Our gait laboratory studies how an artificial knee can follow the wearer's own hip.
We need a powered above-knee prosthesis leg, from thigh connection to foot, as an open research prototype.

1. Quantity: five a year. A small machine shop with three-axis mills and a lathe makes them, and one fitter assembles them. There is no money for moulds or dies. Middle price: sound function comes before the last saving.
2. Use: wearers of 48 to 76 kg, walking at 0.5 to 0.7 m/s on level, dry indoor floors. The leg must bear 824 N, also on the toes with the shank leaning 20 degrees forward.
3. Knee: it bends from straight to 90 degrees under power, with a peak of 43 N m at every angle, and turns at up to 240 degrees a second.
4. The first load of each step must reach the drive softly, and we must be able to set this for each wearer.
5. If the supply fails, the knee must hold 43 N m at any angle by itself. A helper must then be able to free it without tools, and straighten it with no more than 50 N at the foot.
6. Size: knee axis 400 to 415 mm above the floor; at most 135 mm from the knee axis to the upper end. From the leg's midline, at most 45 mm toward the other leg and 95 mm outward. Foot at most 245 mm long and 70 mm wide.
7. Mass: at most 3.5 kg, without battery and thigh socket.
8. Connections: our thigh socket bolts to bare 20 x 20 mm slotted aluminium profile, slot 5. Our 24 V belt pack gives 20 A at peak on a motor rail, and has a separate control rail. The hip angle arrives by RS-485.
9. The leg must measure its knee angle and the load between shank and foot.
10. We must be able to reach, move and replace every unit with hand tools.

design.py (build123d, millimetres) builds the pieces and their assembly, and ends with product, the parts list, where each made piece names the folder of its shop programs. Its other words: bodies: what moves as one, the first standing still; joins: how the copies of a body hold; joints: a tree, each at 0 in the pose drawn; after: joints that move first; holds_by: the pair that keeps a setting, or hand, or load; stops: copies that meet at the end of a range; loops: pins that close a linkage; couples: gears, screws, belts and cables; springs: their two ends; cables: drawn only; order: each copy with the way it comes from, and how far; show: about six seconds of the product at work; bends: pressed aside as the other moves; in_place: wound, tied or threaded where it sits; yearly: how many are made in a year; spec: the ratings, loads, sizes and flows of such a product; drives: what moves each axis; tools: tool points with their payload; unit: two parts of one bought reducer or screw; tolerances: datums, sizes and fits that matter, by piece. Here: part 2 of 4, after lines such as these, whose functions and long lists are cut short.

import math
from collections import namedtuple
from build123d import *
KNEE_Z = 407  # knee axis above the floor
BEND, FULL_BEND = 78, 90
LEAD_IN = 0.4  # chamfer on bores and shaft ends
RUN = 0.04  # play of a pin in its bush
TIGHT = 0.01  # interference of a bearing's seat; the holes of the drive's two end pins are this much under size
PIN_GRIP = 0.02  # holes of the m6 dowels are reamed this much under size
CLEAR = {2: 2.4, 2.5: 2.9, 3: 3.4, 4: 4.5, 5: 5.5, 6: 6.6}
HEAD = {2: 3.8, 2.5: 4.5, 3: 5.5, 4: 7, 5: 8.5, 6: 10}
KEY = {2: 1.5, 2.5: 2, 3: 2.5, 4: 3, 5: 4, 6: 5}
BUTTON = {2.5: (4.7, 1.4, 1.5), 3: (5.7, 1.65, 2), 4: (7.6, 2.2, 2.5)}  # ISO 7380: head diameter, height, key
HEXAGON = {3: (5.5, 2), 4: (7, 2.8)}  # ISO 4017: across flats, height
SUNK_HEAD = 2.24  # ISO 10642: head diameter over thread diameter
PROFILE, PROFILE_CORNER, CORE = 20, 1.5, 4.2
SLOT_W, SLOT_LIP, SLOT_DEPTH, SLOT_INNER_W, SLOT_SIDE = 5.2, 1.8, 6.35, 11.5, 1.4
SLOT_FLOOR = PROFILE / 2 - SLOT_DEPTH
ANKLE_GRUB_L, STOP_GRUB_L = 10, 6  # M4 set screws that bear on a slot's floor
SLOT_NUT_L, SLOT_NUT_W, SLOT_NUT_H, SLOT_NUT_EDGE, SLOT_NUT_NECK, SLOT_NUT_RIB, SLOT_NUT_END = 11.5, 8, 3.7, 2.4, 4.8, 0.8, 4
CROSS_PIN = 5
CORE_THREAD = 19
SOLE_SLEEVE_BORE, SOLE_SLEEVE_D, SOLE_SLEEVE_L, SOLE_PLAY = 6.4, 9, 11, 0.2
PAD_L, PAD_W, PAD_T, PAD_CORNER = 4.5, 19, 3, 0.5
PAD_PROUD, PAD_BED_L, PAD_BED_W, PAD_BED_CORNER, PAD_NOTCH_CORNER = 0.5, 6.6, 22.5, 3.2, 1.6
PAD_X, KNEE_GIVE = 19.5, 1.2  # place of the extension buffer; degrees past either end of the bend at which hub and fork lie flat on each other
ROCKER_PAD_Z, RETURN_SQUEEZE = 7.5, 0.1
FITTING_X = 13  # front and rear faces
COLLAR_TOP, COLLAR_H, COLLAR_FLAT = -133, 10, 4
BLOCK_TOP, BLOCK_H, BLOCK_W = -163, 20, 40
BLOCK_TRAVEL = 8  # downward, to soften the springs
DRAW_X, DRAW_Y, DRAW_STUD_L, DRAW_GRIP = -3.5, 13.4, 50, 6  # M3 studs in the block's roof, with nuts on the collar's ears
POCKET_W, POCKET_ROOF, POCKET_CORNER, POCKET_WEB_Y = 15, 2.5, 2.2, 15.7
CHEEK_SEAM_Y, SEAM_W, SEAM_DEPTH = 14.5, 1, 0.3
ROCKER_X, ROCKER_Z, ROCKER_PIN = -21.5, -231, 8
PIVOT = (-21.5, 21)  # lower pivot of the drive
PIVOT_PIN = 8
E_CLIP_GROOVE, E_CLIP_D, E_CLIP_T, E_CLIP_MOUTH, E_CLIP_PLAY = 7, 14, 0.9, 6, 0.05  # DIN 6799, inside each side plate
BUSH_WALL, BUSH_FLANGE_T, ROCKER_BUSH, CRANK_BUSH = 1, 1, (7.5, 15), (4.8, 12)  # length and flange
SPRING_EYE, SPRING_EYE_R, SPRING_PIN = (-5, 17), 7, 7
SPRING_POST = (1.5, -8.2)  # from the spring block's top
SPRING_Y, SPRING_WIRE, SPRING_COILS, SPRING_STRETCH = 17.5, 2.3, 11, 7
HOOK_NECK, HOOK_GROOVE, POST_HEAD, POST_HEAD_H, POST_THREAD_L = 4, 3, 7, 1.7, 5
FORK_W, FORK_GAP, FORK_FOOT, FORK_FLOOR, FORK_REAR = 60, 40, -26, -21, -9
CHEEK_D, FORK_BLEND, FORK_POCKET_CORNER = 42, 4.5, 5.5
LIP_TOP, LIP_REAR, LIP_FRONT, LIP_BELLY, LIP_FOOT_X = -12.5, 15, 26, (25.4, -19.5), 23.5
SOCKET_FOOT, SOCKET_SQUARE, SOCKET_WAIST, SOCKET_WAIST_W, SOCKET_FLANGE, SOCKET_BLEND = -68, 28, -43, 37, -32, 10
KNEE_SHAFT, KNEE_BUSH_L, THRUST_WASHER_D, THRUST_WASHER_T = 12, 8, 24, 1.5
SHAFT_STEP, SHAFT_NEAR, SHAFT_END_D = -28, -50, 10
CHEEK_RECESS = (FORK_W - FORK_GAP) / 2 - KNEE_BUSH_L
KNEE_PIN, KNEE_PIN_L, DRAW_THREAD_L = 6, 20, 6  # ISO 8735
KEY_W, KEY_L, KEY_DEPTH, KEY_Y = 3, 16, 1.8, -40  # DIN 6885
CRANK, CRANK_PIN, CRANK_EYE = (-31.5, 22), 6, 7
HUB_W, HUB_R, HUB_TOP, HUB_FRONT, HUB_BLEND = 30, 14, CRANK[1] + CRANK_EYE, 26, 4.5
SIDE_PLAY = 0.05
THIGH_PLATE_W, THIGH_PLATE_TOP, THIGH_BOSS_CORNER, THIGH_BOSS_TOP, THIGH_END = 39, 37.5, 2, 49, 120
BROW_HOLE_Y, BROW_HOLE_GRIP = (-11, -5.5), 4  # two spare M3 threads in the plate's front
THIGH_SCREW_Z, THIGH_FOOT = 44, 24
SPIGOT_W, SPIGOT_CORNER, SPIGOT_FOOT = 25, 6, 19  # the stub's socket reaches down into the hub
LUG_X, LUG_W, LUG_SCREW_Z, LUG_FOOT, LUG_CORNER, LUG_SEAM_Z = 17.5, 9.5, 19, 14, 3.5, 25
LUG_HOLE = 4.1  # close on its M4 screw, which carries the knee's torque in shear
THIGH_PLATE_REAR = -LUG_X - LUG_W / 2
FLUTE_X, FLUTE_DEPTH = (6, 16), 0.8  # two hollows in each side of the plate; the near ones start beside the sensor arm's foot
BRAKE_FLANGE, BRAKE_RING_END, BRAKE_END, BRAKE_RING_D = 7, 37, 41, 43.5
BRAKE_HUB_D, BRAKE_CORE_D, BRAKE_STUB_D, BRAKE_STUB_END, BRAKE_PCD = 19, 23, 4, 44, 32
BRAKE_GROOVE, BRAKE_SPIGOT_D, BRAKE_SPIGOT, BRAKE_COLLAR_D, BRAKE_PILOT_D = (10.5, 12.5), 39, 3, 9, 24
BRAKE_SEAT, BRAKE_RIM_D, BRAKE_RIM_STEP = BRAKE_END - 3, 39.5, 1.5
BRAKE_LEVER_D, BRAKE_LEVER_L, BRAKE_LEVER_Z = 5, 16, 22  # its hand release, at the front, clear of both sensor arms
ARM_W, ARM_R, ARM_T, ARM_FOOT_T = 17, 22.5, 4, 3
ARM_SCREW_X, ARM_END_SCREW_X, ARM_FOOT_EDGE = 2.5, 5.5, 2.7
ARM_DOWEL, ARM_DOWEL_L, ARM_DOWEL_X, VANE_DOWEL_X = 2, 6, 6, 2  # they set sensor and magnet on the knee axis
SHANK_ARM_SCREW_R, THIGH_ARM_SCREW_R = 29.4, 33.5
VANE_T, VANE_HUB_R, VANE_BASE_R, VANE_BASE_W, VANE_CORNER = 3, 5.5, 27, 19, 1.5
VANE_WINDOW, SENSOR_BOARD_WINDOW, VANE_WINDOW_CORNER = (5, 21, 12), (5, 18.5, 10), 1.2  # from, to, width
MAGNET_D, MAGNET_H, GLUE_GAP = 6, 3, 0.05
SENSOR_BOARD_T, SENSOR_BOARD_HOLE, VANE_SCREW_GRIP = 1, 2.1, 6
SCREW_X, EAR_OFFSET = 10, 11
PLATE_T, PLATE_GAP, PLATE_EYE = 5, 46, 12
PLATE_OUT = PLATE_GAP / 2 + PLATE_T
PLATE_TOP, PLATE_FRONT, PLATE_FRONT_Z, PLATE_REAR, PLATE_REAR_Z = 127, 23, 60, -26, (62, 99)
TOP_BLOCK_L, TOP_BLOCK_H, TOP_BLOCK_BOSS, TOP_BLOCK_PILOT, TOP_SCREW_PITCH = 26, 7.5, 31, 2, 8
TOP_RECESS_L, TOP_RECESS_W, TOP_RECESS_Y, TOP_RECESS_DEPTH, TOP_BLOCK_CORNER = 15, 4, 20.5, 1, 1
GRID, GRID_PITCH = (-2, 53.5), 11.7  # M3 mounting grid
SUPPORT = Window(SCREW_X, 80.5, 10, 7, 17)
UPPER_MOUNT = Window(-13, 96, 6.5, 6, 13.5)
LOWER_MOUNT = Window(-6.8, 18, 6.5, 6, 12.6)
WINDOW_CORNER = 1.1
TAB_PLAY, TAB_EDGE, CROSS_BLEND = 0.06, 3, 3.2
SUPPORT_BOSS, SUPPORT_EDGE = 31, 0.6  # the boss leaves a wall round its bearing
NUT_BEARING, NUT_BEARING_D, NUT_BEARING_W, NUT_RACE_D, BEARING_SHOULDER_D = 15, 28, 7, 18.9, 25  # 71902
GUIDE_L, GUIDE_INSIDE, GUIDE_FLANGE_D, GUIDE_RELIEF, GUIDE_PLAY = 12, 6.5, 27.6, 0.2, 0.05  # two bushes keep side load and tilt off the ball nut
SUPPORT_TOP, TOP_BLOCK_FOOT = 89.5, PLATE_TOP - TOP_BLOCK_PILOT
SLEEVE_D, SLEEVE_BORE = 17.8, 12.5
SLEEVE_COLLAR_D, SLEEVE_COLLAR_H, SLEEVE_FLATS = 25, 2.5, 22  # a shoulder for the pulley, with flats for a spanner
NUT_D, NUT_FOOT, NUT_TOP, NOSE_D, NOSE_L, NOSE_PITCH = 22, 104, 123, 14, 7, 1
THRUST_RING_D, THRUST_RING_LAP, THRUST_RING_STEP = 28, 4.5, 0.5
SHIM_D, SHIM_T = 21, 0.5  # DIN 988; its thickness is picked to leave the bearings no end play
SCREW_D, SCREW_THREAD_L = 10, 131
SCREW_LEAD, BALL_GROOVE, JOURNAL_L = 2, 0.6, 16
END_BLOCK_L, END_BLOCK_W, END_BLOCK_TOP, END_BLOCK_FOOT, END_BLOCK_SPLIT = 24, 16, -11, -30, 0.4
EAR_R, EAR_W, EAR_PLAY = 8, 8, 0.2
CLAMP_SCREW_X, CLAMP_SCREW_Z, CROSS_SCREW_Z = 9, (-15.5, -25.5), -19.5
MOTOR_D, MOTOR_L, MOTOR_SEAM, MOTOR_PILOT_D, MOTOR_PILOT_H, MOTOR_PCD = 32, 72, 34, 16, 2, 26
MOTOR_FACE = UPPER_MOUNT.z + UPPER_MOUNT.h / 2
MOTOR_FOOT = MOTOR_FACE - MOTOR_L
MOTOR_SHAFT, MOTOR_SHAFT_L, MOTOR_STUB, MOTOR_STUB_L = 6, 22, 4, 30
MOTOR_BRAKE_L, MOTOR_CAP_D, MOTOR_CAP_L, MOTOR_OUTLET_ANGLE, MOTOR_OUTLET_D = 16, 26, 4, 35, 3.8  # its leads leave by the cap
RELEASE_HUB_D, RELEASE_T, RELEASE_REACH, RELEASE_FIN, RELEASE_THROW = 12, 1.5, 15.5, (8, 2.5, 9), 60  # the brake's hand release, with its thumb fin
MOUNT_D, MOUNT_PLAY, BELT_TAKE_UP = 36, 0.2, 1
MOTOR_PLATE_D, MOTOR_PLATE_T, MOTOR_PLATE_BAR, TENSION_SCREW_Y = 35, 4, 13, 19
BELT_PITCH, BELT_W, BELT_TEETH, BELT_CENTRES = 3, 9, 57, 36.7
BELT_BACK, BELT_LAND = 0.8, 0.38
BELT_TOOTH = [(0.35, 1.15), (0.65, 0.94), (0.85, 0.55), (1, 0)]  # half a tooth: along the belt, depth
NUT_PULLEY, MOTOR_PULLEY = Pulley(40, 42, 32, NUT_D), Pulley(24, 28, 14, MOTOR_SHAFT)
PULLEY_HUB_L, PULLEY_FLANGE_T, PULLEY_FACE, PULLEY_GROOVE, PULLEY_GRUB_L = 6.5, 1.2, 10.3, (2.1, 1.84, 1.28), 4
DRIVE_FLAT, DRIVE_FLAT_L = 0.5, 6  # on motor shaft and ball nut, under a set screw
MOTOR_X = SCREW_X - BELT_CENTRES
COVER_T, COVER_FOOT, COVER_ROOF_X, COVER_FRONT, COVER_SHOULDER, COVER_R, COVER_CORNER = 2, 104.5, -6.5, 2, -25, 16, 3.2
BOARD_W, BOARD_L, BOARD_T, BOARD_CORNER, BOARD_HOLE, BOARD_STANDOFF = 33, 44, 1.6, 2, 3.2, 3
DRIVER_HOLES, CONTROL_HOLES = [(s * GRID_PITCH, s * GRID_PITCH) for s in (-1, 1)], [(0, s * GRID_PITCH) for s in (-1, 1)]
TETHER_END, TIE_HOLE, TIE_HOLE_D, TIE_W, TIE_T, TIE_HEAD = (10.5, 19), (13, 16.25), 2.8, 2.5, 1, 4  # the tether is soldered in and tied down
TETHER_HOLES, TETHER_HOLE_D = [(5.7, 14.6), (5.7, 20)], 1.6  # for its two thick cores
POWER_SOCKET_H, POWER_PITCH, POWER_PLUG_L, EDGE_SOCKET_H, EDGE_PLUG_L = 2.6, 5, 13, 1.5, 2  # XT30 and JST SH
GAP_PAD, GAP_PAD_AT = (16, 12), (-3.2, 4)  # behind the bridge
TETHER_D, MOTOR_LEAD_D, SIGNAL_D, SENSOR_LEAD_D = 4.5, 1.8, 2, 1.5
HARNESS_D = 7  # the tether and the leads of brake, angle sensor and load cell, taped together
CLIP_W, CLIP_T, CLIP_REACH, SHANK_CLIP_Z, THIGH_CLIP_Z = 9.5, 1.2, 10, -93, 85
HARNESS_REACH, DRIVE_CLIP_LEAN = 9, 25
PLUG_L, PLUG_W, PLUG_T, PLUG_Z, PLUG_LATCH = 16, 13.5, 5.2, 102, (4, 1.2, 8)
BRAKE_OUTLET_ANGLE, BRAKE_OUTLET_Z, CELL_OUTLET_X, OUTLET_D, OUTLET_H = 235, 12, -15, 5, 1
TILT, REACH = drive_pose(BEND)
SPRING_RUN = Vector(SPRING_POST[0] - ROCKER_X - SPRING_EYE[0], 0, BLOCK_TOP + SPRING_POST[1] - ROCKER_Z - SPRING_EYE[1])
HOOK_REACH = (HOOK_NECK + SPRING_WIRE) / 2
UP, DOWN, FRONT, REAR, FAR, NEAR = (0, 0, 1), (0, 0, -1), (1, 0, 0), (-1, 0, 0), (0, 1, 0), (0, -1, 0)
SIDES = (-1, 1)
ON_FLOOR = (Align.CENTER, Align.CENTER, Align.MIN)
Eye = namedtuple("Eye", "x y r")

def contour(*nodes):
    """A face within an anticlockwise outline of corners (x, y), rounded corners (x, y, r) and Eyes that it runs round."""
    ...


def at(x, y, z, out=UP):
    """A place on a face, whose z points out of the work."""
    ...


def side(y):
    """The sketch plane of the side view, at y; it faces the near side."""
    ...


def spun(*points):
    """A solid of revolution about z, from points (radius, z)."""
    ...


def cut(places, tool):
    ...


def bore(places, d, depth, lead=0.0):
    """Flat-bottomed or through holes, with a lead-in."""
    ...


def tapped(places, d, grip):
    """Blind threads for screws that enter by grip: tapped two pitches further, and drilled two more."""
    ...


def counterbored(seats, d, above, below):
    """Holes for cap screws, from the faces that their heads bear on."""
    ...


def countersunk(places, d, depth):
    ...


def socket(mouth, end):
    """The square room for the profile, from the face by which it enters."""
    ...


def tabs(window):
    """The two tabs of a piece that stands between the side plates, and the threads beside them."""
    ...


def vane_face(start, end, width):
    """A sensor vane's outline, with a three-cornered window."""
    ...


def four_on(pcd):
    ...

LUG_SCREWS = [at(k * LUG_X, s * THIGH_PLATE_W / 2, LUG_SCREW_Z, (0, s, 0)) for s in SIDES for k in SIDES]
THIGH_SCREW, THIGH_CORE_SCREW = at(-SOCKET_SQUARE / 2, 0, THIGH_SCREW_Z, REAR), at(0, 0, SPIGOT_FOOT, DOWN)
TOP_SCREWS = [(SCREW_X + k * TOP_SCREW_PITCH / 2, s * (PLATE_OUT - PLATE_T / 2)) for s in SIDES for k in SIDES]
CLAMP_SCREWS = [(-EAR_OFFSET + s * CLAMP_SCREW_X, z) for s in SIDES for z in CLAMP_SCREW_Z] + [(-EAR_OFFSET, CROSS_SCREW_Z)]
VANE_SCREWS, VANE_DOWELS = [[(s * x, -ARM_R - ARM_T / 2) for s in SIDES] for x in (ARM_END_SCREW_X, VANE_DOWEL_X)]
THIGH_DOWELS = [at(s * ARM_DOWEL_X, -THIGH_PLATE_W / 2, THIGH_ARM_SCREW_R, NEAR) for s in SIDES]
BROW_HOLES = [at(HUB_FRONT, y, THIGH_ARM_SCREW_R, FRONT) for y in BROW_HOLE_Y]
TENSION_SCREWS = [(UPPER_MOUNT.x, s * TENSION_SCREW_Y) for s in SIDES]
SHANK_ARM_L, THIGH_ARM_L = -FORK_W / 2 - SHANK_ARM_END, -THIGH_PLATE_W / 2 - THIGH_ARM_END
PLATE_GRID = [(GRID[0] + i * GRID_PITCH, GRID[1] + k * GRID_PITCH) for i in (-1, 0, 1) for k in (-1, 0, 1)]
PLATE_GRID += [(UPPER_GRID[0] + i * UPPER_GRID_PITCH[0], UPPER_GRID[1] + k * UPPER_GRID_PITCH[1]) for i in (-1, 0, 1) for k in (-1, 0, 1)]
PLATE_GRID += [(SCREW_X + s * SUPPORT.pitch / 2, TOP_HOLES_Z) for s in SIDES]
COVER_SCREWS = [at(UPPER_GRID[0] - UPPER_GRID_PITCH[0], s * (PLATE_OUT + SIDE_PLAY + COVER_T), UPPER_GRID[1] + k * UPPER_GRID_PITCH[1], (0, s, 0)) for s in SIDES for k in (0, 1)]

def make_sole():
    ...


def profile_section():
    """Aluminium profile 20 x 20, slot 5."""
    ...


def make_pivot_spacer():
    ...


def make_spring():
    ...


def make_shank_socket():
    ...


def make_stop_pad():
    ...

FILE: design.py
def make_thigh_plate():
    half, hub = THIGH_PLATE_W / 2, HUB_W / 2 + SIDE_PLAY
    edge = [(HUB_FRONT, HUB_W / 2), (-THIGH_PLATE_REAR, half), (THIGH_PLATE_REAR, half)]
    plan = contour(*edge, *[(x, -y) for x, y in edge[::-1]])
    with BuildPart() as plate:
        with BuildSketch(Plane.XY.offset(HUB_TOP)):
            add(plan)
            for s, start in zip(SIDES, (ARM_W / 2, FLUTE_X[0])):
                r = (FLUTE_X[1] - start) ** 2 / (8 * FLUTE_DEPTH) + FLUTE_DEPTH / 2
                with Locations(*[(k * (start + FLUTE_X[1]) / 2, s * (half + r - FLUTE_DEPTH)) for k in SIDES]):
                    Circle(r, mode=Mode.SUBTRACT)
        extrude(amount=THIGH_PLATE_TOP - HUB_TOP)
        with BuildSketch(Plane.XY.offset(THIGH_PLATE_TOP)):
            RectangleRounded(SOCKET_SQUARE, SOCKET_SQUARE, THIGH_BOSS_CORNER)
        extrude(amount=THIGH_BOSS_TOP - THIGH_PLATE_TOP)
        with BuildSketch(Plane.XY.offset(LUG_FOOT)):  # four lugs straddle the hub
            with GridLocations(2 * LUG_X, half + hub, 2, 2):
                Rectangle(LUG_W, half - hub)
        extrude(amount=HUB_TOP - LUG_FOOT)
        fillet(plate.edges().filter_by(Axis.Y).group_by(Axis.Z)[0], LUG_CORNER)
        with Locations(*[(0, s * half, LUG_SEAM_Z) for s in SIDES]):  # a seam across each lug
            Box(2 * HUB_FRONT, 2 * SEAM_DEPTH, SEAM_W, mode=Mode.SUBTRACT)
        with BuildSketch(Plane.XY.offset(SPIGOT_FOOT)):
            RectangleRounded(SPIGOT_W, SPIGOT_W, SPIGOT_CORNER)
        extrude(amount=HUB_TOP - SPIGOT_FOOT)
        socket(THIGH_BOSS_TOP, THIGH_FOOT)
        bore([THIGH_CORE_SCREW], CLEAR[5], THIGH_FOOT - SPIGOT_FOOT)
        bore(THIGH_DOWELS, ARM_DOWEL, ARM_DOWEL_L / 2)
        bore(LUG_SCREWS, LUG_HOLE, half)
        bore([THIGH_SCREW], CLEAR[4], SOCKET_SQUARE / 2)
        tapped([at(s * ARM_SCREW_X, -half, THIGH_ARM_SCREW_R, NEAR) for s in SIDES], 2.5, 8 - ARM_FOOT_T)
        tapped(BROW_HOLES, 3, BROW_HOLE_GRIP)
    return plate.part


def make_thigh_stub():
    section = profile_section()
    with BuildPart() as stub:
        extrude(section, amount=THIGH_END - THIGH_FOOT)
        bore([at(0, 0, 0, DOWN)], 5, CORE_THREAD)  # M5
    return stub.part


def sensor_arm(length, screw_r):
    """A flat arm along the brake, with z on the knee axis, and a foot at z = 0."""
    foot = screw_r + ARM_FOOT_EDGE
    outline = contour((-foot, 0), (-ARM_R, 0), (-ARM_R, length), (-ARM_R - ARM_T, length), (-ARM_R - ARM_T, ARM_FOOT_T), (-foot, ARM_FOOT_T))
    with BuildPart() as arm:
        extrude(Plane.YZ * outline, amount=ARM_W / 2, both=True)
        bore([at(s * ARM_SCREW_X, -screw_r, ARM_FOOT_T) for s in SIDES], CLEAR[2.5], ARM_FOOT_T)
        bore([at(s * ARM_DOWEL_X, -screw_r, ARM_FOOT_T) for s in SIDES], ARM_DOWEL + PIN_GRIP, ARM_FOOT_T)
        tapped([at(x, y, length) for x, y in VANE_SCREWS], 2, VANE_SCREW_GRIP)
        bore([at(x, y, length) for x, y in VANE_DOWELS], ARM_DOWEL, ARM_DOWEL_L / 2 + 0.2)
    return arm.part


def make_shank_arm():
    return sensor_arm(SHANK_ARM_L, SHANK_ARM_SCREW_R)


def make_thigh_arm():
    return sensor_arm(THIGH_ARM_L, THIGH_ARM_SCREW_R)


def make_sensor_vane():
    """The three-cornered end of either arm: one carries the sensor board, the other the magnet."""
    with BuildPart() as vane:
        extrude(vane_face(*VANE_WINDOW), amount=VANE_T, dir=UP)
        bore([at(0, 0, VANE_T)], MAGNET_D + 2 * GLUE_GAP, VANE_T)
        bore([at(x, y, VANE_T) for x, y in VANE_SCREWS], CLEAR[2], VANE_T)
        bore([at(x, y, VANE_T) for x, y in VANE_DOWELS], ARM_DOWEL + PIN_GRIP, VANE_T)
    return vane.part


def make_sensor_board():
    with BuildPart() as board:
        extrude(vane_face(*SENSOR_BOARD_WINDOW), amount=SENSOR_BOARD_T, dir=UP)
        bore([at(x, y, SENSOR_BOARD_T) for x, y in VANE_SCREWS], SENSOR_BOARD_HOLE, SENSOR_BOARD_T)
    return board.part


# ---------------------------------------------------------------- drive

def make_side_plate():
    outline = contour(Eye(0, 0, PLATE_EYE), (PLATE_FRONT, PLATE_FRONT_Z, 40), (PLATE_FRONT, PLATE_TOP), (PLATE_FRONT - TOP_BLOCK_L, PLATE_TOP),
                      (PLATE_REAR, PLATE_REAR_Z[1], 5), (PLATE_REAR, PLATE_REAR_Z[0], 40))
    with BuildPart() as plate:
        with BuildSketch():
            add(outline)
            for w in (SUPPORT, UPPER_MOUNT, LOWER_MOUNT):
                with Locations((w.x, w.z)):
                    RectangleRounded(w.w, w.h, WINDOW_CORNER, mode=Mode.SUBTRACT)
                    with GridLocations(w.pitch, 0, 2, 1):
                        Circle(CLEAR[3] / 2, mode=Mode.SUBTRACT)
            with Locations(*PLATE_GRID):  # M3
                Circle(3 / 2, mode=Mode.SUBTRACT)
        extrude(amount=PLATE_T)
        bore([at(0, 0, PLATE_T)], PIVOT_PIN + 2 * BUSH_WALL, PLATE_T, LEAD_IN)
        tapped([at(x, PLATE_TOP, PLATE_T / 2, FAR) for x, _ in TOP_SCREWS[:2]], 2.5, 12 - TOP_BLOCK_H)
    return plate.part


def cross_bar(window, centre, d):
    """Plan of a piece between the side plates: a bar from plate to plate, and a disc."""
    half = window.pitch / 2 + TAB_EDGE
    with BuildSketch() as plan:
        with Locations((window.x, 0)):
            Rectangle(2 * half, PLATE_GAP)
        with Locations((centre, 0)):
            Circle(d / 2)
        fillet([v for v in plan.vertices() if 1 < abs(v.Y) < PLATE_GAP / 2], CROSS_BLEND)
    return Plane.XY.offset(window.z - window.h / 2) * plan.sketch


GUIDE_SEAT, GUIDE_BORE, BEARING_SEAT_L = SCREW_D + 2 * BUSH_WALL, SCREW_D + GUIDE_PLAY, NUT_BEARING_W + BUSH_FLANGE_T


def make_guide_bush():
    """Its flange is shut in behind a nut bearing's outer ring, at z = 0. It runs in the screw's grease, on the crests: 1 MPa in walking, 5.5 at the motor's peak."""
    r, rim, land, end = GUIDE_SEAT / 2, GUIDE_FLANGE_D / 2, BEARING_SHOULDER_D / 2, GUIDE_L - GUIDE_INSIDE
    with BuildPart() as bush:
        add(spun((0, -GUIDE_INSIDE), (r, -GUIDE_INSIDE), (r, GUIDE_RELIEF), (land, GUIDE_RELIEF), (land, 0), (rim, 0), (rim, BUSH_FLANGE_T),
                 (r + TIGHT, BUSH_FLANGE_T), (r + TIGHT, end - LEAD_IN), (r + TIGHT - LEAD_IN / 2, end), (0, end)))
        bore([at(0, 0, -GUIDE_INSIDE, DOWN), at(0, 0, end)], GUIDE_BORE, GUIDE_L, LEAD_IN)
    return bush.part


def make_nut_support():
    plan = cross_bar(SUPPORT, SCREW_X, SUPPORT_BOSS)
    top = [at(SCREW_X, 0, SUPPORT_TOP)]
    with BuildPart() as support:
        extrude(plan, amount=SUPPORT.h)
        tabs(SUPPORT)
        with Locations((SCREW_X, 0, SUPPORT.z)):
            Cylinder(SUPPORT_BOSS / 2, SUPPORT_TOP - SUPPORT.z, align=ON_FLOOR)
        chamfer(support.edges().group_by(Axis.Z)[-1], SUPPORT_EDGE)
        bore(top, NUT_BEARING_D - TIGHT, BEARING_SEAT_L, LEAD_IN)
        bore([at(SCREW_X, 0, SUPPORT_TOP - BEARING_SEAT_L)], GUIDE_SEAT, SUPPORT.h, LEAD_IN)
    return support.part


def make_top_block():
    with BuildPart() as block:
        with BuildSketch() as plan:
            Rectangle(TOP_BLOCK_L, 2 * PLATE_OUT)
            Circle(TOP_BLOCK_BOSS / 2)
            fillet([v for v in plan.vertices() if 1 < abs(v.Y) < PLATE_OUT], 2 * CROSS_BLEND)
            chamfer([v for s in (0, -1) for v in plan.vertices().group_by(Axis.Y)[s]], TOP_BLOCK_CORNER)
        extrude(amount=TOP_BLOCK_H)
        with BuildSketch():  # a step centres it between the plates
            add(plan.sketch)
            Rectangle(2 * TOP_BLOCK_L, PLATE_GAP - TAB_PLAY, mode=Mode.INTERSECT)
        extrude(amount=-TOP_BLOCK_PILOT)
        chamfer(block.edges().group_by(Axis.Z)[0], LEAD_IN)
        under = [at(0, 0, -TOP_BLOCK_PILOT, DOWN)]
        bore(under, NUT_BEARING_D - TIGHT, BEARING_SEAT_L, LEAD_IN)
        bore([at(0, 0, BEARING_SEAT_L - TOP_BLOCK_PILOT, DOWN)], GUIDE_SEAT, TOP_BLOCK_H, LEAD_IN)
        bore([at(x - SCREW_X, y, TOP_BLOCK_H) for x, y in TOP_SCREWS], CLEAR[2.5], TOP_BLOCK_H)
        with BuildSketch(Plane.XY.offset(TOP_BLOCK_H)):  # an oblong recess along each end
            with GridLocations(0, 2 * TOP_RECESS_Y, 1, 2):
                SlotOverall(TOP_RECESS_L, TOP_RECESS_W)
        extrude(amount=-TOP_RECESS_DEPTH, mode=Mode.SUBTRACT)
    return block.part


def motor_ring(window):
    """A mount that goes round the motor, and leaves it free lengthwise and toward the belt."""
    plan = cross_bar(window, MOTOR_X, MOUNT_D)
    with BuildPart() as mount:
        extrude(plan, amount=window.h)
        tabs(window)
        with BuildSketch(Plane.XY.offset(window.z)):
            with Locations((MOTOR_X, 0)):
                SlotCenterToCenter(BELT_TAKE_UP, MOTOR_D + MOUNT_PLAY)
        extrude(amount=window.h / 2, both=True, mode=Mode.SUBTRACT)
    return mount.part


def make_upper_motor_mount():
    with BuildPart() as mount:
        add(motor_ring(UPPER_MOUNT))
        bore([at(x, y, MOTOR_FACE) for x, y in TENSION_SCREWS], 3, UPPER_MOUNT.h)  # M3
    return mount.part


def make_lower_motor_mount():
    return motor_ring(LOWER_MOUNT)


def make_motor_plate():
    """The motor hangs from it. It slides between the side plates to tighten the belt, and is locked from above, beside the belt."""
    with BuildPart() as plate:
        with BuildSketch() as plan:
            with Locations((UPPER_MOUNT.x, 0)):
                Rectangle(MOTOR_PLATE_BAR, PLATE_GAP - MOUNT_PLAY)
            with Locations((MOTOR_X, 0)):
                Circle(MOTOR_PLATE_D / 2)
            fillet([v for v in plan.vertices() if 1 < abs(v.Y) < TENSION_SCREW_Y], CROSS_BLEND)
            with Locations(*TENSION_SCREWS):
                SlotCenterToCenter(BELT_TAKE_UP, CLEAR[3], mode=Mode.SUBTRACT)
        extrude(amount=MOTOR_PLATE_T)
        bore([at(MOTOR_X, 0, 0, DOWN)], MOTOR_PILOT_D, MOTOR_PLATE_T, LEAD_IN)
        countersunk([at(MOTOR_X + x, y, MOTOR_PLATE_T) for x, y in four_on(MOTOR_PCD)], 3, MOTOR_PLATE_T)
    return plate.part


def make_belt_cover():
    """It slides on from the rear, outside the side plates, and keeps fingers from where the belt runs onto its pulleys."""
    half = PLATE_OUT + SIDE_PLAY
    outline = lambda t: contour(Eye(MOTOR_X, 0, COVER_R + t), (COVER_SHOULDER - t / 2, -half - t, COVER_CORNER + t), (COVER_FRONT - t, -half - t),
                                (COVER_FRONT - t, half + t), (COVER_SHOULDER - t / 2, half + t, COVER_CORNER + t))
    with BuildPart() as cover:
        extrude(Plane.XY.offset(COVER_FOOT) * outline(COVER_T), amount=PLATE_TOP + COVER_T - COVER_FOOT, dir=UP)
        extrude(Plane.XY.offset(COVER_FOOT) * outline(0), amount=PLATE_TOP - COVER_FOOT, dir=UP, mode=Mode.SUBTRACT)
        with BuildSketch(Plane.XY.offset(PLATE_TOP)):  # room for the top block
            with Locations((COVER_ROOF_X, 0)):
                RectangleRounded(PLATE_GAP, 2 * half, COVER_CORNER, align=(Align.MIN, Align.CENTER))
        extrude(amount=2 * COVER_T, mode=Mode.SUBTRACT)
        bore(COVER_SCREWS, CLEAR[3], 2 * COVER_T)
    return cover.part


SLEEVE_L, NOSE_RELIEF = NUT_FOOT - SUPPORT_TOP, 3


def make_nut_sleeve():
    journal, body, foot, collar = (NUT_BEARING + TIGHT) / 2, SLEEVE_D / 2, 0.3 - NUT_BEARING_W, SLEEVE_L - SLEEVE_COLLAR_H
    with BuildPart() as sleeve:
        add(spun((SLEEVE_BORE / 2, foot), (journal - LEAD_IN, foot), (journal, foot + LEAD_IN), (journal, 0), (body, 0), (body, collar),
                 (SLEEVE_COLLAR_D / 2, collar), (SLEEVE_COLLAR_D / 2, SLEEVE_L), (SLEEVE_BORE / 2, SLEEVE_L)))
        Box(SLEEVE_FLATS, 2 * SLEEVE_COLLAR_D, 3 * SLEEVE_L, mode=Mode.INTERSECT)
        bore([at(0, 0, SLEEVE_L)], NOSE_D, NOSE_L + NOSE_RELIEF)  # M14 x 1
    return sleeve.part


THRUST_RING_L = TOP_BLOCK_FOOT - NUT_TOP - SHIM_T


def make_thrust_ring():
    journal, top, step = (NUT_BEARING + TIGHT) / 2, THRUST_RING_L + NUT_BEARING_W - 0.3, THRUST_RING_L - THRUST_RING_STEP
    with BuildPart() as ring:
        add(spun((0, -THRUST_RING_LAP), (THRUST_RING_D / 2, -THRUST_RING_LAP), (THRUST_RING_D / 2, step), (SLEEVE_D / 2, step), (SLEEVE_D / 2, THRUST_RING_L),
                 (journal, THRUST_RING_L), (journal, top - LEAD_IN), (journal - LEAD_IN, top), (0, top)))
        bore([at(0, 0, -THRUST_RING_LAP, DOWN)], NUT_D + RUN, THRUST_RING_LAP, LEAD_IN)  # centres on the nut
        Hole(SLEEVE_BORE / 2)
    return ring.part


JOURNAL_END = END_BLOCK_FOOT + JOURNAL_L


def make_end_block():
    front, rear = END_BLOCK_L / 2 - EAR_OFFSET, -END_BLOCK_L / 2 - EAR_OFFSET
    ear = contour((rear, END_BLOCK_TOP), (front, END_BLOCK_TOP), Eye(0, 0, EAR_R))
    with BuildPart() as block:
        extrude(Plane.XZ * ear, amount=EAR_W / 2, both=True)
        with BuildSketch(side(-END_BLOCK_SPLIT / 2)):
            with Locations((-EAR_OFFSET, END_BLOCK_TOP)):
                Rectangle(END_BLOCK_L, END_BLOCK_TOP - END_BLOCK_FOOT, align=(Align.CENTER, Align.MAX))
        extrude(amount=(END_BLOCK_W - END_BLOCK_SPLIT) / 2)
        bore([at(-EAR_OFFSET, 0, END_BLOCK_FOOT, DOWN)], SCREW_D, JOURNAL_L)  # bed of the screw's plain end, with a shoulder beyond the upper clamp screws
        for s in SIDES:
            bore([at(0, s * EAR_W / 2, 0, (0, s, 0))], CRANK_PIN + 2 * BUSH_WALL, EAR_W, LEAD_IN)
        bore([at(x, 0, z, FAR) for x, z in CLAMP_SCREWS], 3, END_BLOCK_W)  # M3
    return block.part


def make_end_cap():
    with BuildPart() as cap:
        with BuildSketch(side(END_BLOCK_W / 2)):
            with Locations((-EAR_OFFSET, END_BLOCK_FOOT)):
                Rectangle(END_BLOCK_L, END_BLOCK_TOP - END_BLOCK_FOOT - 0.2, align=(Align.CENTER, Align.MIN))
        extrude(amount=(END_BLOCK_W - END_BLOCK_SPLIT) / 2)
        bore([at(-EAR_OFFSET, 0, END_BLOCK_FOOT, DOWN)], SCREW_D, END_BLOCK_L)
        bore([at(x, END_BLOCK_W / 2, z, FAR) for x, z in CLAMP_SCREWS], CLEAR[3], END_BLOCK_W)
    return cap.part


def plate_board(holes):
    with BuildPart() as board:
        with BuildSketch():
            RectangleRounded(BOARD_W, BOARD_L, BOARD_CORNER)
            with Locations(*holes):
                Circle(BOARD_HOLE / 2, mode=Mode.SUBTRACT)
        extrude(amount=BOARD_T)
    return board.part


def make_driver_board():
    with BuildPart() as board:
        add(plate_board(DRIVER_HOLES))
        bore([at(*TIE_HOLE, BOARD_T)], TIE_HOLE_D, BOARD_T)
        bore([at(x, y, BOARD_T) for x, y in TETHER_HOLES], TETHER_HOLE_D, BOARD_T)
    return board.part


def make_control_board():
    return plate_board(CONTROL_HOLES)


# ---------------------------------------------------------------- bought units

def make_ball_screw():
    """Ball screw 10 x 2, from the start of its plain end, which has no step."""
    with BuildPart() as screw:
        add(spun((0, -SCREW_THREAD_L), (SCREW_D / 2 - 1, -SCREW_THREAD_L), (SCREW_D / 2, 1 - SCREW_THREAD_L),
                 (SCREW_D / 2, JOURNAL_L - LEAD_IN), (SCREW_D / 2 - LEAD_IN, JOURNAL_L), (0, JOURNAL_L)))
        with BuildPart(mode=Mode.PRIVATE) as track:
            with BuildLine() as turn:
                Helix(SCREW_LEAD, SCREW_LEAD, SCREW_D / 2)
            with BuildSketch(Plane.XZ):
                with Locations((SCREW_D / 2 + 0.2, 0)):
                    Circle(BALL_GROOVE)
            sweep(path=turn.line, is_frenet=True)
        for k in range(SCREW_THREAD_L // SCREW_LEAD + 1):
            cut([Location((0, 0, -(k + 1.5) * SCREW_LEAD), (0, 0, 30))], track.part)
        bore([at(0, SCREW_D / 2, CROSS_SCREW_Z - END_BLOCK_FOOT, FAR)], CLEAR[3], SCREW_D)
    return screw.part


def drive_flat(d, z):
    """The flat for the first set screw of a pulley that stands at z."""
    with Locations((d / 2, 0, z + PULLEY_HUB_L / 2)):
        Box(2 * DRIVE_FLAT, d, DRIVE_FLAT_L, mode=Mode.SUBTRACT)


def make_ball_nut():
    """Cylindrical nut with wipers, a flat and an M14 x 1 nose."""
    length = NUT_TOP - NUT_FOOT
    with BuildPart() as nut:
        add(spun((0, -NOSE_L), (NOSE_D / 2 - 0.6, -NOSE_L), (NOSE_D / 2, 0.6 - NOSE_L), (NOSE_D / 2, 0), (NUT_D / 2, 0), (NUT_D / 2, length - LEAD_IN), (NUT_D / 2 - LEAD_IN, length), (0, length)))
        Hole((SCREW_D + 0.1) / 2)
        drive_flat(NUT_D, 0)
    return nut.part


def pitch_radius(pulley):
    return pulley.teeth * BELT_PITCH / (2 * math.pi)


BELT_SLANT = math.asin((pitch_radius(NUT_PULLEY) - pitch_radius(MOTOR_PULLEY)) / BELT_CENTRES)
BELT_RUN = BELT_CENTRES * math.cos(BELT_SLANT)

def on_belt(s, h):
    """The point that lies s along the belt and h outside its pitch line; the nut is at the origin and the motor on +x."""
    r1, r2, a = pitch_radius(NUT_PULLEY), pitch_radius(MOTOR_PULLEY), BELT_SLANT
    if s < BELT_RUN:
        return (r1 + h) * math.sin(a) + s * math.cos(a), (r1 + h) * math.cos(a) - s * math.sin(a)
    s -= BELT_RUN
    if s < r2 * (math.pi - 2 * a):
        t = math.pi / 2 - a - s / r2
        return BELT_CENTRES + (r2 + h) * math.cos(t), (r2 + h) * math.sin(t)
    s -= r2 * (math.pi - 2 * a)
    if s < BELT_RUN:
        return BELT_CENTRES + (r2 + h) * math.sin(a) - s * math.cos(a), -(r2 + h) * math.cos(a) - s * math.sin(a)
    t = a - math.pi / 2 - (s - BELT_RUN) / r1
    return (r1 + h) * math.cos(t), (r1 + h) * math.sin(t)


def pulley_phase(tooth, centre):
    """The angle at which a pulley's groove takes that tooth of the belt."""
    x, y = on_belt((tooth + 0.5) * BELT_PITCH, 0)
    return math.degrees(math.atan2(y, x - centre))


def make_belt():
    half = [(u, -BELT_LAND - depth) for u, depth in BELT_TOOTH]
    teeth = [on_belt((k + 0.5) * BELT_PITCH + u, h) for k in range(BELT_TEETH) for u, h in [(-u, h) for u, h in half[::-1]] + half]
    back = contour(Eye(0, 0, pitch_radius(NUT_PULLEY) + BELT_BACK), Eye(BELT_CENTRES, 0, pitch_radius(MOTOR_PULLEY) + BELT_BACK))
    with BuildPart() as belt:
        extrude(Face(back.outer_wire(), [Wire.make_polygon(teeth)]), amount=BELT_W / 2, both=True)
    return belt.part


def pulley_grubs(size):
    return [Rot(0, 0, a) * at(size.bore / 2 + PULLEY_GRUB_L, 0, PULLEY_HUB_L / 2, FRONT) for a in (0, 90)]


def seated_grubs(size):
    """The first goes down to its flat."""
    return [p * Pos(0, 0, -sunk) for p, sunk in zip(pulley_grubs(size), (DRIVE_FLAT, 0))]


def pulley(size):
    mouth, floor, depth = PULLEY_GROOVE
    tip, teeth_z = pitch_radius(size) - BELT_LAND, PULLEY_HUB_L + PULLEY_FLANGE_T
    groove = contour((0.3, mouth / 2), (-depth, floor / 2, 0.8), (-depth, -floor / 2, 0.8), (0.3, -mouth / 2))
    with BuildPart() as wheel:
        Cylinder(size.hub / 2, PULLEY_HUB_L, align=ON_FLOOR)
        with Locations((0, 0, PULLEY_HUB_L), (0, 0, teeth_z + PULLEY_FACE)):
            Cylinder(size.flange / 2, PULLEY_FLANGE_T, align=ON_FLOOR)
        with BuildSketch(Plane.XY.offset(teeth_z)):
            Circle(tip)
            with PolarLocations(tip, size.teeth):
                add(groove, mode=Mode.SUBTRACT)
        extrude(amount=PULLEY_FACE)
        with BuildSketch(Plane.XY.offset(teeth_z + PULLEY_FACE + PULLEY_FLANGE_T)):  # seam of the rolled-on flange
            Circle(tip - 1.5)
            Circle(tip - 2.5, mode=Mode.SUBTRACT)
        extrude(amount=-0.5, mode=Mode.SUBTRACT)
        Hole(size.bore / 2)
        bore([p * Pos(0, 0, 2) for p in pulley_grubs(size)], 4, PULLEY_GRUB_L + 4)
    return wheel.part


def make_nut_pulley():
    floor = NUT_TOP + SHIM_T - THRUST_RING_LAP - 0.3 - NUT_FOOT
    with BuildPart() as wheel:
        add(pulley(NUT_PULLEY))
        bore([at(0, 0, floor + THRUST_RING_LAP)], THRUST_RING_D + 0.5, THRUST_RING_LAP)  # room for the thrust ring
    return wheel.part


def make_motor_pulley():
    return pulley(MOTOR_PULLEY)


MOTOR_OUTLETS = [Rot(0, 0, s * MOTOR_OUTLET_ANGLE) * at(MOTOR_CAP_D / 2, 0, MOTOR_CAP_L / 2 - MOTOR_BRAKE_L, FRONT) for s in SIDES]  # signals, power


def make_motor_brake():
    r, cap, step = MOTOR_D / 2, MOTOR_CAP_D / 2, MOTOR_CAP_L - MOTOR_BRAKE_L
    with BuildPart() as brake:
        add(spun((0, -MOTOR_BRAKE_L), (cap, -MOTOR_BRAKE_L), (cap, step), (r - LEAD_IN, step), (r, step + LEAD_IN), (r, 0), (0, 0)))
        with Locations(*MOTOR_OUTLETS):
            Cylinder(MOTOR_OUTLET_D / 2, 2 * OUTLET_H)
        Hole((MOTOR_STUB + 0.1) / 2)
    return brake.part


def make_release_lever():
    """Turned to the rear, its cam lifts the motor's brake and latches. It drops back when the coil is next fed."""
    with BuildPart() as lever:
        with BuildSketch():
            add(contour(Eye(0, 0, RELEASE_HUB_D / 2), Eye(RELEASE_REACH - RELEASE_FIN[1], 0, RELEASE_FIN[1])))
        extrude(amount=RELEASE_T, dir=DOWN)
        with BuildSketch():
            with Locations((RELEASE_REACH - RELEASE_FIN[0] / 2 - 0.5, 0)):
                SlotOverall(*RELEASE_FIN[:2])
        extrude(amount=-RELEASE_FIN[2])
        Hole((MOTOR_STUB + 0.5) / 2)
    return lever.part


def make_motor_can():
    with BuildPart() as can:
        Cylinder(MOTOR_D / 2, MOTOR_SEAM, align=ON_FLOOR)
        Hole((MOTOR_STUB + 0.1) / 2)
    return can.part


def make_motor_head():
    pilot = (MOTOR_PILOT_D - RUN) / 2
    with BuildPart() as head:
        add(spun((0, MOTOR_SEAM), (MOTOR_D / 2, MOTOR_SEAM), (MOTOR_D / 2, MOTOR_L - LEAD_IN), (MOTOR_D / 2 - LEAD_IN, MOTOR_L), (pilot, MOTOR_L),
                 (pilot, MOTOR_L + MOTOR_PILOT_H), (0, MOTOR_L + MOTOR_PILOT_H)))
        Hole((MOTOR_SHAFT + 0.1) / 2)
        bore([at(x, y, MOTOR_L) for x, y in four_on(MOTOR_PCD)], 3, 6)
    return head.part


def make_motor_rotor():
    tip = MOTOR_L + MOTOR_SHAFT_L
    with BuildPart() as rotor:
        add(spun((0, -MOTOR_STUB_L), (MOTOR_STUB / 2, -MOTOR_STUB_L), (MOTOR_STUB / 2, MOTOR_SEAM + 0.1), (MOTOR_SHAFT / 2, MOTOR_SEAM + 0.1),
                 (MOTOR_SHAFT / 2, tip - LEAD_IN), (MOTOR_SHAFT / 2 - LEAD_IN, tip), (0, tip)))
        drive_flat(MOTOR_SHAFT, NUT_FOOT - MOTOR_FOOT)
    return rotor.part


def brake_bolt_holes():
    counterbored([at(x, y, BRAKE_SEAT) for x, y in four_on(BRAKE_PCD)], 3, BRAKE_END, BRAKE_END)


def make_brake_flange():
    r, pilot, inner = CHEEK_D / 2, (BRAKE_PILOT_D - RUN) / 2, BRAKE_HUB_D / 2 + 0.1
    with BuildPart() as flange:  # its pilot centres it in the near cheek
        add(spun((inner, 0.2 - CHEEK_RECESS), (pilot, 0.2 - CHEEK_RECESS), (pilot, 0),
                 (r - LEAD_IN, 0), (r, LEAD_IN), (r, BRAKE_FLANGE), (inner, BRAKE_FLANGE)))
        brake_bolt_holes()
    return flange.part


BRAKE_OUTLET = Rot(0, 0, BRAKE_OUTLET_ANGLE) * at(BRAKE_RING_D / 2, 0, BRAKE_OUTLET_Z, FRONT)


def make_brake_ring():
    r, inner, floor = BRAKE_RING_D / 2, BRAKE_CORE_D / 2 + 0.1, BRAKE_RING_END - BRAKE_SPIGOT
    with BuildPart() as ring:
        add(spun((inner, BRAKE_FLANGE), (r, BRAKE_FLANGE), (r, BRAKE_RING_END), (BRAKE_SPIGOT_D / 2, BRAKE_RING_END), (BRAKE_SPIGOT_D / 2, floor), (inner, floor)))
        with Locations(at(BRAKE_PCD / 2, 0, BRAKE_LEVER_Z, FRONT)):  # lever of the hand release, at rest
            Cylinder(BRAKE_LEVER_D / 2, BRAKE_LEVER_L, align=ON_FLOOR)
        with Locations(BRAKE_OUTLET):
            Cylinder(OUTLET_D / 2, 2 * OUTLET_H)
        brake_bolt_holes()
    return ring.part


def make_brake_cap():
    r, inner, floor = CHEEK_D / 2, BRAKE_HUB_D / 2 + 0.1, BRAKE_RING_END - BRAKE_SPIGOT
    (a, b), rim, step = BRAKE_GROOVE, BRAKE_RIM_D / 2, BRAKE_END - BRAKE_RIM_STEP
    with BuildPart() as cap:
        add(spun((inner, floor), (BRAKE_SPIGOT_D / 2, floor), (BRAKE_SPIGOT_D / 2, BRAKE_RING_END), (r, BRAKE_RING_END), (r, step - LEAD_IN), (r - LEAD_IN, step),
                 (rim, step), (rim, BRAKE_END - LEAD_IN), (rim - LEAD_IN, BRAKE_END), (b, BRAKE_END), (b, step), (a, step), (a, BRAKE_END), (inner, BRAKE_END)))
        brake_bolt_holes()
    return cap.part


def make_brake_rotor():
    r, collar, stub, depth = BRAKE_HUB_D / 2, BRAKE_COLLAR_D / 2, BRAKE_STUB_D / 2, -FORK_W / 2 - SHAFT_NEAR + 1
    with BuildPart() as rotor:
        add(spun((0, 0), (r, 0), (r, BRAKE_END), (r - 2, BRAKE_END), (r - 3, BRAKE_END - 1), (collar, BRAKE_END - 1), (collar, BRAKE_END + 0.5),
                 (stub, BRAKE_END + 0.5), (stub, BRAKE_STUB_END), (0, BRAKE_STUB_END)))
        with Locations((0, 0, BRAKE_FLANGE + SIDE_PLAY)):
            Cylinder(BRAKE_CORE_D / 2, BRAKE_RING_END - BRAKE_SPIGOT - BRAKE_FLANGE - 2 * SIDE_PLAY, align=ON_FLOOR)
        bore([at(0, 0, 0, DOWN)], SHAFT_END_D + RUN, depth, LEAD_IN)
        Box(KEY_W + 0.02, SHAFT_END_D / 2 + KEY_W - KEY_DEPTH + 0.2, depth, align=(Align.CENTER, Align.MIN, Align.MIN), mode=Mode.SUBTRACT)
    return rotor.part


def make_spring_post():
    neck = SPRING_Y - HOOK_GROOVE / 2 - POCKET_WEB_Y
    top = neck + HOOK_GROOVE + POST_HEAD_H
    with BuildPart() as post:
        add(spun((0, -POST_THREAD_L), (2, -POST_THREAD_L), (2, 0), (POST_HEAD / 2, 0), (POST_HEAD / 2, neck), (HOOK_NECK / 2, neck), (HOOK_NECK / 2, neck + HOOK_GROOVE),
                 (POST_HEAD / 2, neck + HOOK_GROOVE), (POST_HEAD / 2, top), (0, top)))
        key_socket(top, KEY[3], 1.3)
    return post.part


def p_clip(d, reach, screw):
    """P-clip, from its screw; the cable runs along x."""
    with BuildPart() as clip:
        with BuildSketch(Plane.YZ):
            with Locations((-reach, 0)):
                Rectangle(reach + CLIP_W / 2, 2 * CLIP_T, align=Align.MIN)
            with Locations((-reach, d / 2 + CLIP_T)):
                Circle(d / 2 + CLIP_T)
                Circle(d / 2, mode=Mode.SUBTRACT)
        extrude(amount=CLIP_W / 2, both=True)
        Hole(CLEAR[screw] / 2)
    return clip.part


def make_tether_plug():
    """Two power poles, keyed by two bevels; a pole for brakes and controller, a data pair, and a latch."""
    with BuildPart() as plug:
        with BuildSketch() as section:
            Rectangle(PLUG_W, PLUG_T)
            chamfer(section.vertices().group_by(Axis.X)[0], 1.5)
        extrude(amount=PLUG_L)
        with Locations((0, PLUG_T / 2, PLUG_L / 2)):
            Box(*PLUG_LATCH, align=(Align.CENTER, Align.MIN, Align.CENTER))
        bore([at(-2 + s * POWER_PITCH / 2, 0, PLUG_L) for s in SIDES], 2, PLUG_L / 2)
        bore([at(POWER_PITCH, 1.5 * k, PLUG_L) for k in (-1, 0, 1)], 1, PLUG_L / 2)
    return plug.part


def make_cable_tie():
    """Round the tether and the driver board's upper edge, from its hole."""
    edge, centre = BOARD_L / 2 - TIE_HOLE[1], (TETHER_END[1] - TIE_HOLE[1], BOARD_T + TETHER_D / 2)
    loop = lambda t: contour((TIE_T / 2 - t, -t), (edge + t, -t), (edge + t, BOARD_T + t), Eye(*centre, TETHER_D / 2 + t))
    with BuildPart() as tie:
        extrude(Plane.YZ * (loop(TIE_T) - loop(0)), amount=TIE_W / 2, both=True)
        with Locations((0, centre[0], BOARD_T + TETHER_D + TIE_T / 2)):
            Box(TIE_HEAD, TIE_HEAD, TIE_HEAD, align=ON_FLOOR)
    return tie.part


def make_gap_pad():
    with BuildPart() as pad:
        Box(*GAP_PAD, BOARD_STANDOFF, align=ON_FLOOR)
    return pad.part


# ---------------------------------------------------------------- standard parts

def key_socket(z, across, depth):
    with BuildSketch(Plane.XY.offset(z)) as hexagon:
        RegularPolygon(across / 2, 6, major_radius=False)
    extrude(hexagon.sketch, amount=-depth, mode=Mode.SUBTRACT)


def shank_of(d, length):
    return [(0, -length), (0.4 * d, -length), (d / 2, 0.1 * d - length)]


def cap_screw(d, length):
    with BuildPart() as screw:
        add(spun(*shank_of(d, length), (d / 2, 0), (HEAD[d] / 2, 0), (HEAD[d] / 2, 0.9 * d), (HEAD[d] / 2 - 0.1 * d, d), (0, d)))
        key_socket(d, KEY[d], 0.55 * d)
    return screw.part


def button_screw(d, length):
    across, high, key = BUTTON[d]
    with BuildPart() as screw:
        with BuildSketch(Plane.XZ):
            with BuildLine():
                Polyline((0.7 * key, high), (0, high), *shank_of(d, length), (d / 2, 0), (across / 2, 0), (across / 2, 0.15 * high))
                RadiusArc((across / 2, 0.15 * high), (0.7 * key, high), -0.6 * across)
            make_face()
        revolve(axis=Axis.Z)
        key_socket(high, key, 0.7 * high)
    return screw.part


def sunk_screw(d, length):
    with BuildPart() as screw:
        add(spun(*shank_of(d, length), (d / 2, -(SUNK_HEAD - 1) * d / 2), (SUNK_HEAD * d / 2, 0), (0, 0)))
        key_socket(0, 0.6 * d, 0.4 * d)
    return screw.part


def hex_screw(d, length):
    across, high = HEXAGON[d]
    with BuildPart() as screw:
        with BuildSketch():
            RegularPolygon(across / 2, 6, major_radius=False)
        extrude(amount=high)
        add(spun((0, 0), (across, 0), (across, high - 0.3 * across), (across / 2, high), (0, high)), mode=Mode.INTERSECT)
        add(spun(*shank_of(d, length), (d / 2, 0), (0, 0)))
    return screw.part


def lock_nut():
    """ISO 10511 M3."""
    across, high, dome = HEXAGON[3][0], 2.4, 4
    with BuildPart() as nut:
        with BuildSketch():
            RegularPolygon(across / 2, 6, major_radius=False)
        extrude(amount=high)
        add(spun((0, high), (0.47 * across, high), (0.4 * across, dome), (0, dome)))
        Hole(3 / 2)
    return nut.part


def stud(d, length):
    with BuildPart() as rod:
        add(spun(*shank_of(d, length), (d / 2, 0), (0, 0)))
    return rod.part


def set_screw(d, length):
    with BuildPart() as screw:
        add(spun(*shank_of(d, length), (d / 2, 0), (0, 0)))
        key_socket(0, d / 2, d / 2)
    return screw.part


def dowel(d, length):
    with BuildPart() as pin:
        Cylinder(d / 2, length, align=ON_FLOOR)
        chamfer(pin.edges().filter_by(GeomType.CIRCLE), d / 10)
    return pin.part


def e_clip():
    """DIN 6799; its mouth opens toward +x."""
    with BuildPart() as clip:
        with BuildSketch():
            Circle(E_CLIP_D / 2)
            Circle(E_CLIP_GROOVE / 2, mode=Mode.SUBTRACT)
            Rectangle(E_CLIP_D, E_CLIP_MOUTH, align=(Align.MIN, Align.CENTER), mode=Mode.SUBTRACT)
        extrude(amount=E_CLIP_T)
    return clip.part


def draw_pin(d, length):
    """A dowel with an M4 thread in its upper end, by which it is drawn from its hole."""
    with BuildPart() as pin:
        add(dowel(d, length))
        bore([at(0, 0, length)], 4, DRAW_THREAD_L)
    return pin.part


def tube(bore_d, outside, length):
    with BuildPart() as ring:
        Cylinder(outside / 2, length, align=ON_FLOOR)
        Hole(bore_d / 2)
    return ring.part


def outer_ring(race, outside, width):
    with BuildPart() as ring:
        Cylinder(outside / 2, width, align=ON_FLOOR)
        chamfer(ring.edges().filter_by(GeomType.CIRCLE), 0.3)
        Hole(race / 2 + 0.1)
        for z, out in ((0, DOWN), (width, UP)):  # the seals lie back from the faces
            bore([at(0, 0, z, out)], BEARING_SHOULDER_D, 0.3)
    return ring.part


def inner_ring(bore_d, race, width):
    with BuildPart() as ring:
        Cylinder(race / 2, width, align=ON_FLOOR)
        for z, out in ((0, DOWN), (width, UP)):
            bore([at(0, 0, z, out)], bore_d, width, 0.3)
    return ring.part


def flanged_bush(pin, length, flange):
    body, r = length - BUSH_FLANGE_T, pin / 2 + BUSH_WALL
    with BuildPart() as bush:
        add(spun((0, -body), (r - 0.3, -body), (r, 0.8 - body), (r, 0), (flange / 2, 0), (flange / 2, BUSH_FLANGE_T), (0, BUSH_FLANGE_T)))
        Hole((pin + RUN) / 2)
    return bush.part


def make_key():
    with BuildPart() as key:
        with BuildSketch():
            SlotOverall(KEY_L, KEY_W)
        extrude(amount=KEY_W)
    return key.part


def slot_nut(d):
    half = [(SLOT_NUT_W / 2 - SLOT_NUT_H + SLOT_NUT_EDGE, -SLOT_NUT_H), (SLOT_NUT_W / 2, -SLOT_NUT_EDGE), (SLOT_NUT_W / 2, 0), (SLOT_NUT_NECK / 2, 0), (SLOT_NUT_NECK / 2, SLOT_NUT_RIB)]
    with BuildPart() as nut:
        with BuildSketch(Plane.YZ.offset(-SLOT_NUT_END)):
            Polygon(*half, *[(-y, z) for y, z in half[::-1]], align=None)
        extrude(amount=SLOT_NUT_L)
        with Locations((SLOT_NUT_L - SLOT_NUT_END - 1.6, 0, 0.2 - SLOT_NUT_H)):  # sprung ball
            Sphere(1)
        Hole(d / 2)
    return nut.part


# ---------------------------------------------------------------- assembly

KNEE = Pos(0, 0, KNEE_Z)
THIGH = KNEE * Rot(0, -BEND, 0)
ROCKER = KNEE * Pos(ROCKER_X, 0, ROCKER_Z)
BLOCK = KNEE * Pos(0, 0, BLOCK_TOP)
DRIVE = ROCKER * Pos(PIVOT[0], 0, PIVOT[1]) * Rot(0, -TILT, 0)
EAR = DRIVE * Pos(SCREW_X + EAR_OFFSET, 0, REACH)
NUT = DRIVE * Pos(SCREW_X, 0, 0)
MOTOR = DRIVE * Pos(MOTOR_X, 0, MOTOR_FOOT)
BELT = NUT * Rot(0, 0, 180)
NUT_WHEEL = BELT * Pos(0, 0, NUT_FOOT) * Rot(0, 0, pulley_phase(BELT_TEETH - 7, 0))
MOTOR_WHEEL = BELT * Pos(BELT_CENTRES, 0, NUT_FOOT) * Rot(0, 0, pulley_phase(BELT_TEETH // 3, BELT_CENTRES))
OUTWARD = Rot(90, 0, 0)  # z along the knee axis, to the near side
INWARD = Rot(-90, 0, 0)
BRAKE = KNEE * Pos(0, -FORK_W / 2, 0) * OUTWARD
BRAKE_ROTOR = THIGH * Pos(0, -FORK_W / 2, 0) * OUTWARD
SHAFT = THIGH * INWARD * Rot(0, 0, -90)
SHANK_VANE = BRAKE * Pos(0, 0, SHANK_ARM_L)
THIGH_ARM = THIGH * Pos(0, -THIGH_PLATE_W / 2, 0) * OUTWARD * Rot(0, 0, 180)
THIGH_VANE = THIGH_ARM * Pos(0, 0, THIGH_ARM_L)
SENSOR_BOARD = SHANK_VANE * Pos(0, 0, VANE_T)
CONTROL_BOARD, DRIVER_BOARD = [DRIVE * Plane((GRID[0], s * (PLATE_GAP / 2 - BOARD_STANDOFF), GRID[1]), x_dir=(s, 0, 0), z_dir=(0, -s, 0)).location for s in SIDES]
BOARD_SCREWS = [board * Pos(x, y, 0) for board, holes in ((CONTROL_BOARD, CONTROL_HOLES), (DRIVER_BOARD, DRIVER_HOLES)) for x, y in holes]
COLLAR = KNEE * Pos(0, 0, COLLAR_TOP)
PADS = [KNEE * Pos(PAD_X, 0, LIP_TOP + PAD_PROUD - PAD_T)]  # extension, flexion and the rocker's return
PADS += [KNEE * Plane((x, 0, z), x_dir=UP, z_dir=REAR).location for x, z in ((FORK_REAR + PAD_T - PAD_PROUD, (FORK_FOOT + FORK_FLOOR) / 2), (-FITTING_X, ROCKER_Z + ROCKER_PAD_Z))]
HEEL_PAD = KNEE * Plane((-FITTING_X, 0, ROCKER_Z - ROCKER_PAD_Z), x_dir=UP, z_dir=REAR).location
BLOCK_NUT_Z = BLOCK_TOP + SPRING_POST[1]
STOP_NUT_Z = (BLOCK_NUT_Z - SLOT_NUT_L - BLOCK_TRAVEL, BLOCK_NUT_Z + SLOT_NUT_L)  # the block's nut runs between these two
SPRINGS = [ROCKER * Plane(Vector(SPRING_EYE[0], s * SPRING_Y, SPRING_EYE[1]) - SPRING_RUN.normalized() * HOOK_REACH, x_dir=SPRING_RUN.cross(Vector(NEAR)), z_dir=SPRING_RUN).location for s in SIDES]
THIGH_CLIP, SHANK_CLIP = [link * Plane((0, PROFILE / 2, z), x_dir=UP, z_dir=FAR).location for link, z in ((THIGH, THIGH_CLIP_Z), (KNEE, SHANK_CLIP_Z))]
DRIVE_CLIP = DRIVE * Plane((GRID[0] + GRID_PITCH, PLATE_OUT, GRID[1] - GRID_PITCH), x_dir=DOWN, z_dir=FAR).location * Rot(0, 0, DRIVE_CLIP_LEAN)
TETHER_Y = PROFILE / 2 + CLIP_T + TETHER_D / 2


def in_slot(z, out, link=KNEE, long_end=DOWN):
    """The place of a slot nut in a profile."""
    return link * Plane(Vector(out) * (PROFILE / 2 - SLOT_LIP) + Vector(0, 0, z), x_dir=long_end, z_dir=out).location


def grub(z, out, length):
    """The place of a set screw whose tip is on the floor of a slot."""
    return at(*(Vector(out) * (SLOT_FLOOR + length) + Vector(0, 0, z)), out)


if __name__ == "__main__":
    side_plate, vane, spring, spacer, post = make_side_plate(), make_sensor_vane(), make_spring(), make_pivot_spacer(), make_spring_post()
    rocker_bush, crank_bush = flanged_bush(ROCKER_PIN, *ROCKER_BUSH), flanged_bush(CRANK_PIN, *CRANK_BUSH)
    sole_sleeve, m3_nut, m4_nut = tube(SOLE_SLEEVE_BORE, SOLE_SLEEVE_D, SOLE_SLEEVE_L), slot_nut(3), slot_nut(4)
    ankle_grub, stop_grub, pulley_grub = set_screw(4, ANKLE_GRUB_L), set_screw(4, STOP_GRUB_L), set_screw(4, PULLEY_GRUB_L)
    knee_bush, thrust_washer = tube(KNEE_SHAFT, KNEE_SHAFT + 2 * BUSH_WALL, KNEE_BUSH_L), tube(KNEE_SHAFT + 0.2, THRUST_WASHER_D, THRUST_WASHER_T)
    guide_bush, pad, cross_pin, arm_dowel = make_guide_bush(), make_stop_pad(), dowel(CROSS_PIN, 2 * FITTING_X), dowel(ARM_DOWEL, ARM_DOWEL_L)
    draw_stud, draw_nut, tension_screw = stud(3, DRAW_STUD_L), lock_nut(), cap_screw(3, 10)
    nut_outer, nut_inner = outer_ring(NUT_RACE_D, NUT_BEARING_D, NUT_BEARING_W), inner_ring(NUT_BEARING, NUT_RACE_D, NUT_BEARING_W)
    pivot_bush, board_spacer = tube(PIVOT_PIN, PIVOT_PIN + 2 * BUSH_WALL, PLATE_T), tube(BOARD_HOLE, 6, BOARD_STANDOFF)
    m2x8, m2x10, m3x16, m3x45, motor_screw = cap_screw(2, 8), cap_screw(2, 10), cap_screw(3, 16), cap_screw(3, 45), sunk_screw(3, 8)
    m4x8, m4x10, m5x20, m5x25, m6x16, m6x25 = cap_screw(4, 8), cap_screw(4, 10), cap_screw(5, 20), cap_screw(5, 25), cap_screw(6, 16), cap_screw(6, 25)
    arm_screw, top_screw, plate_screw, board_screw, lug_screw = button_screw(2.5, 8), button_screw(2.5, 12), button_screw(3, 10), button_screw(3, 8), button_screw(4, 12)
    fork_screw, fitting_screw, harness_clip, pivot_clip = sunk_screw(5, 12), sunk_screw(3, 8), p_clip(HARNESS_D, HARNESS_REACH, 3), e_clip()
    nut_bearings = [NUT * Pos(0, 0, z) for z in (SUPPORT_TOP - NUT_BEARING_W, TOP_BLOCK_FOOT)]
    plates = [DRIVE * Pos(0, y, 0) * OUTWARD for y in (-PLATE_GAP / 2, PLATE_OUT)]
    assembly = Compound(children=[
        KNEE * make_shank_socket(),  # Shank socket-1
        KNEE * make_sole(),  # Sole-1
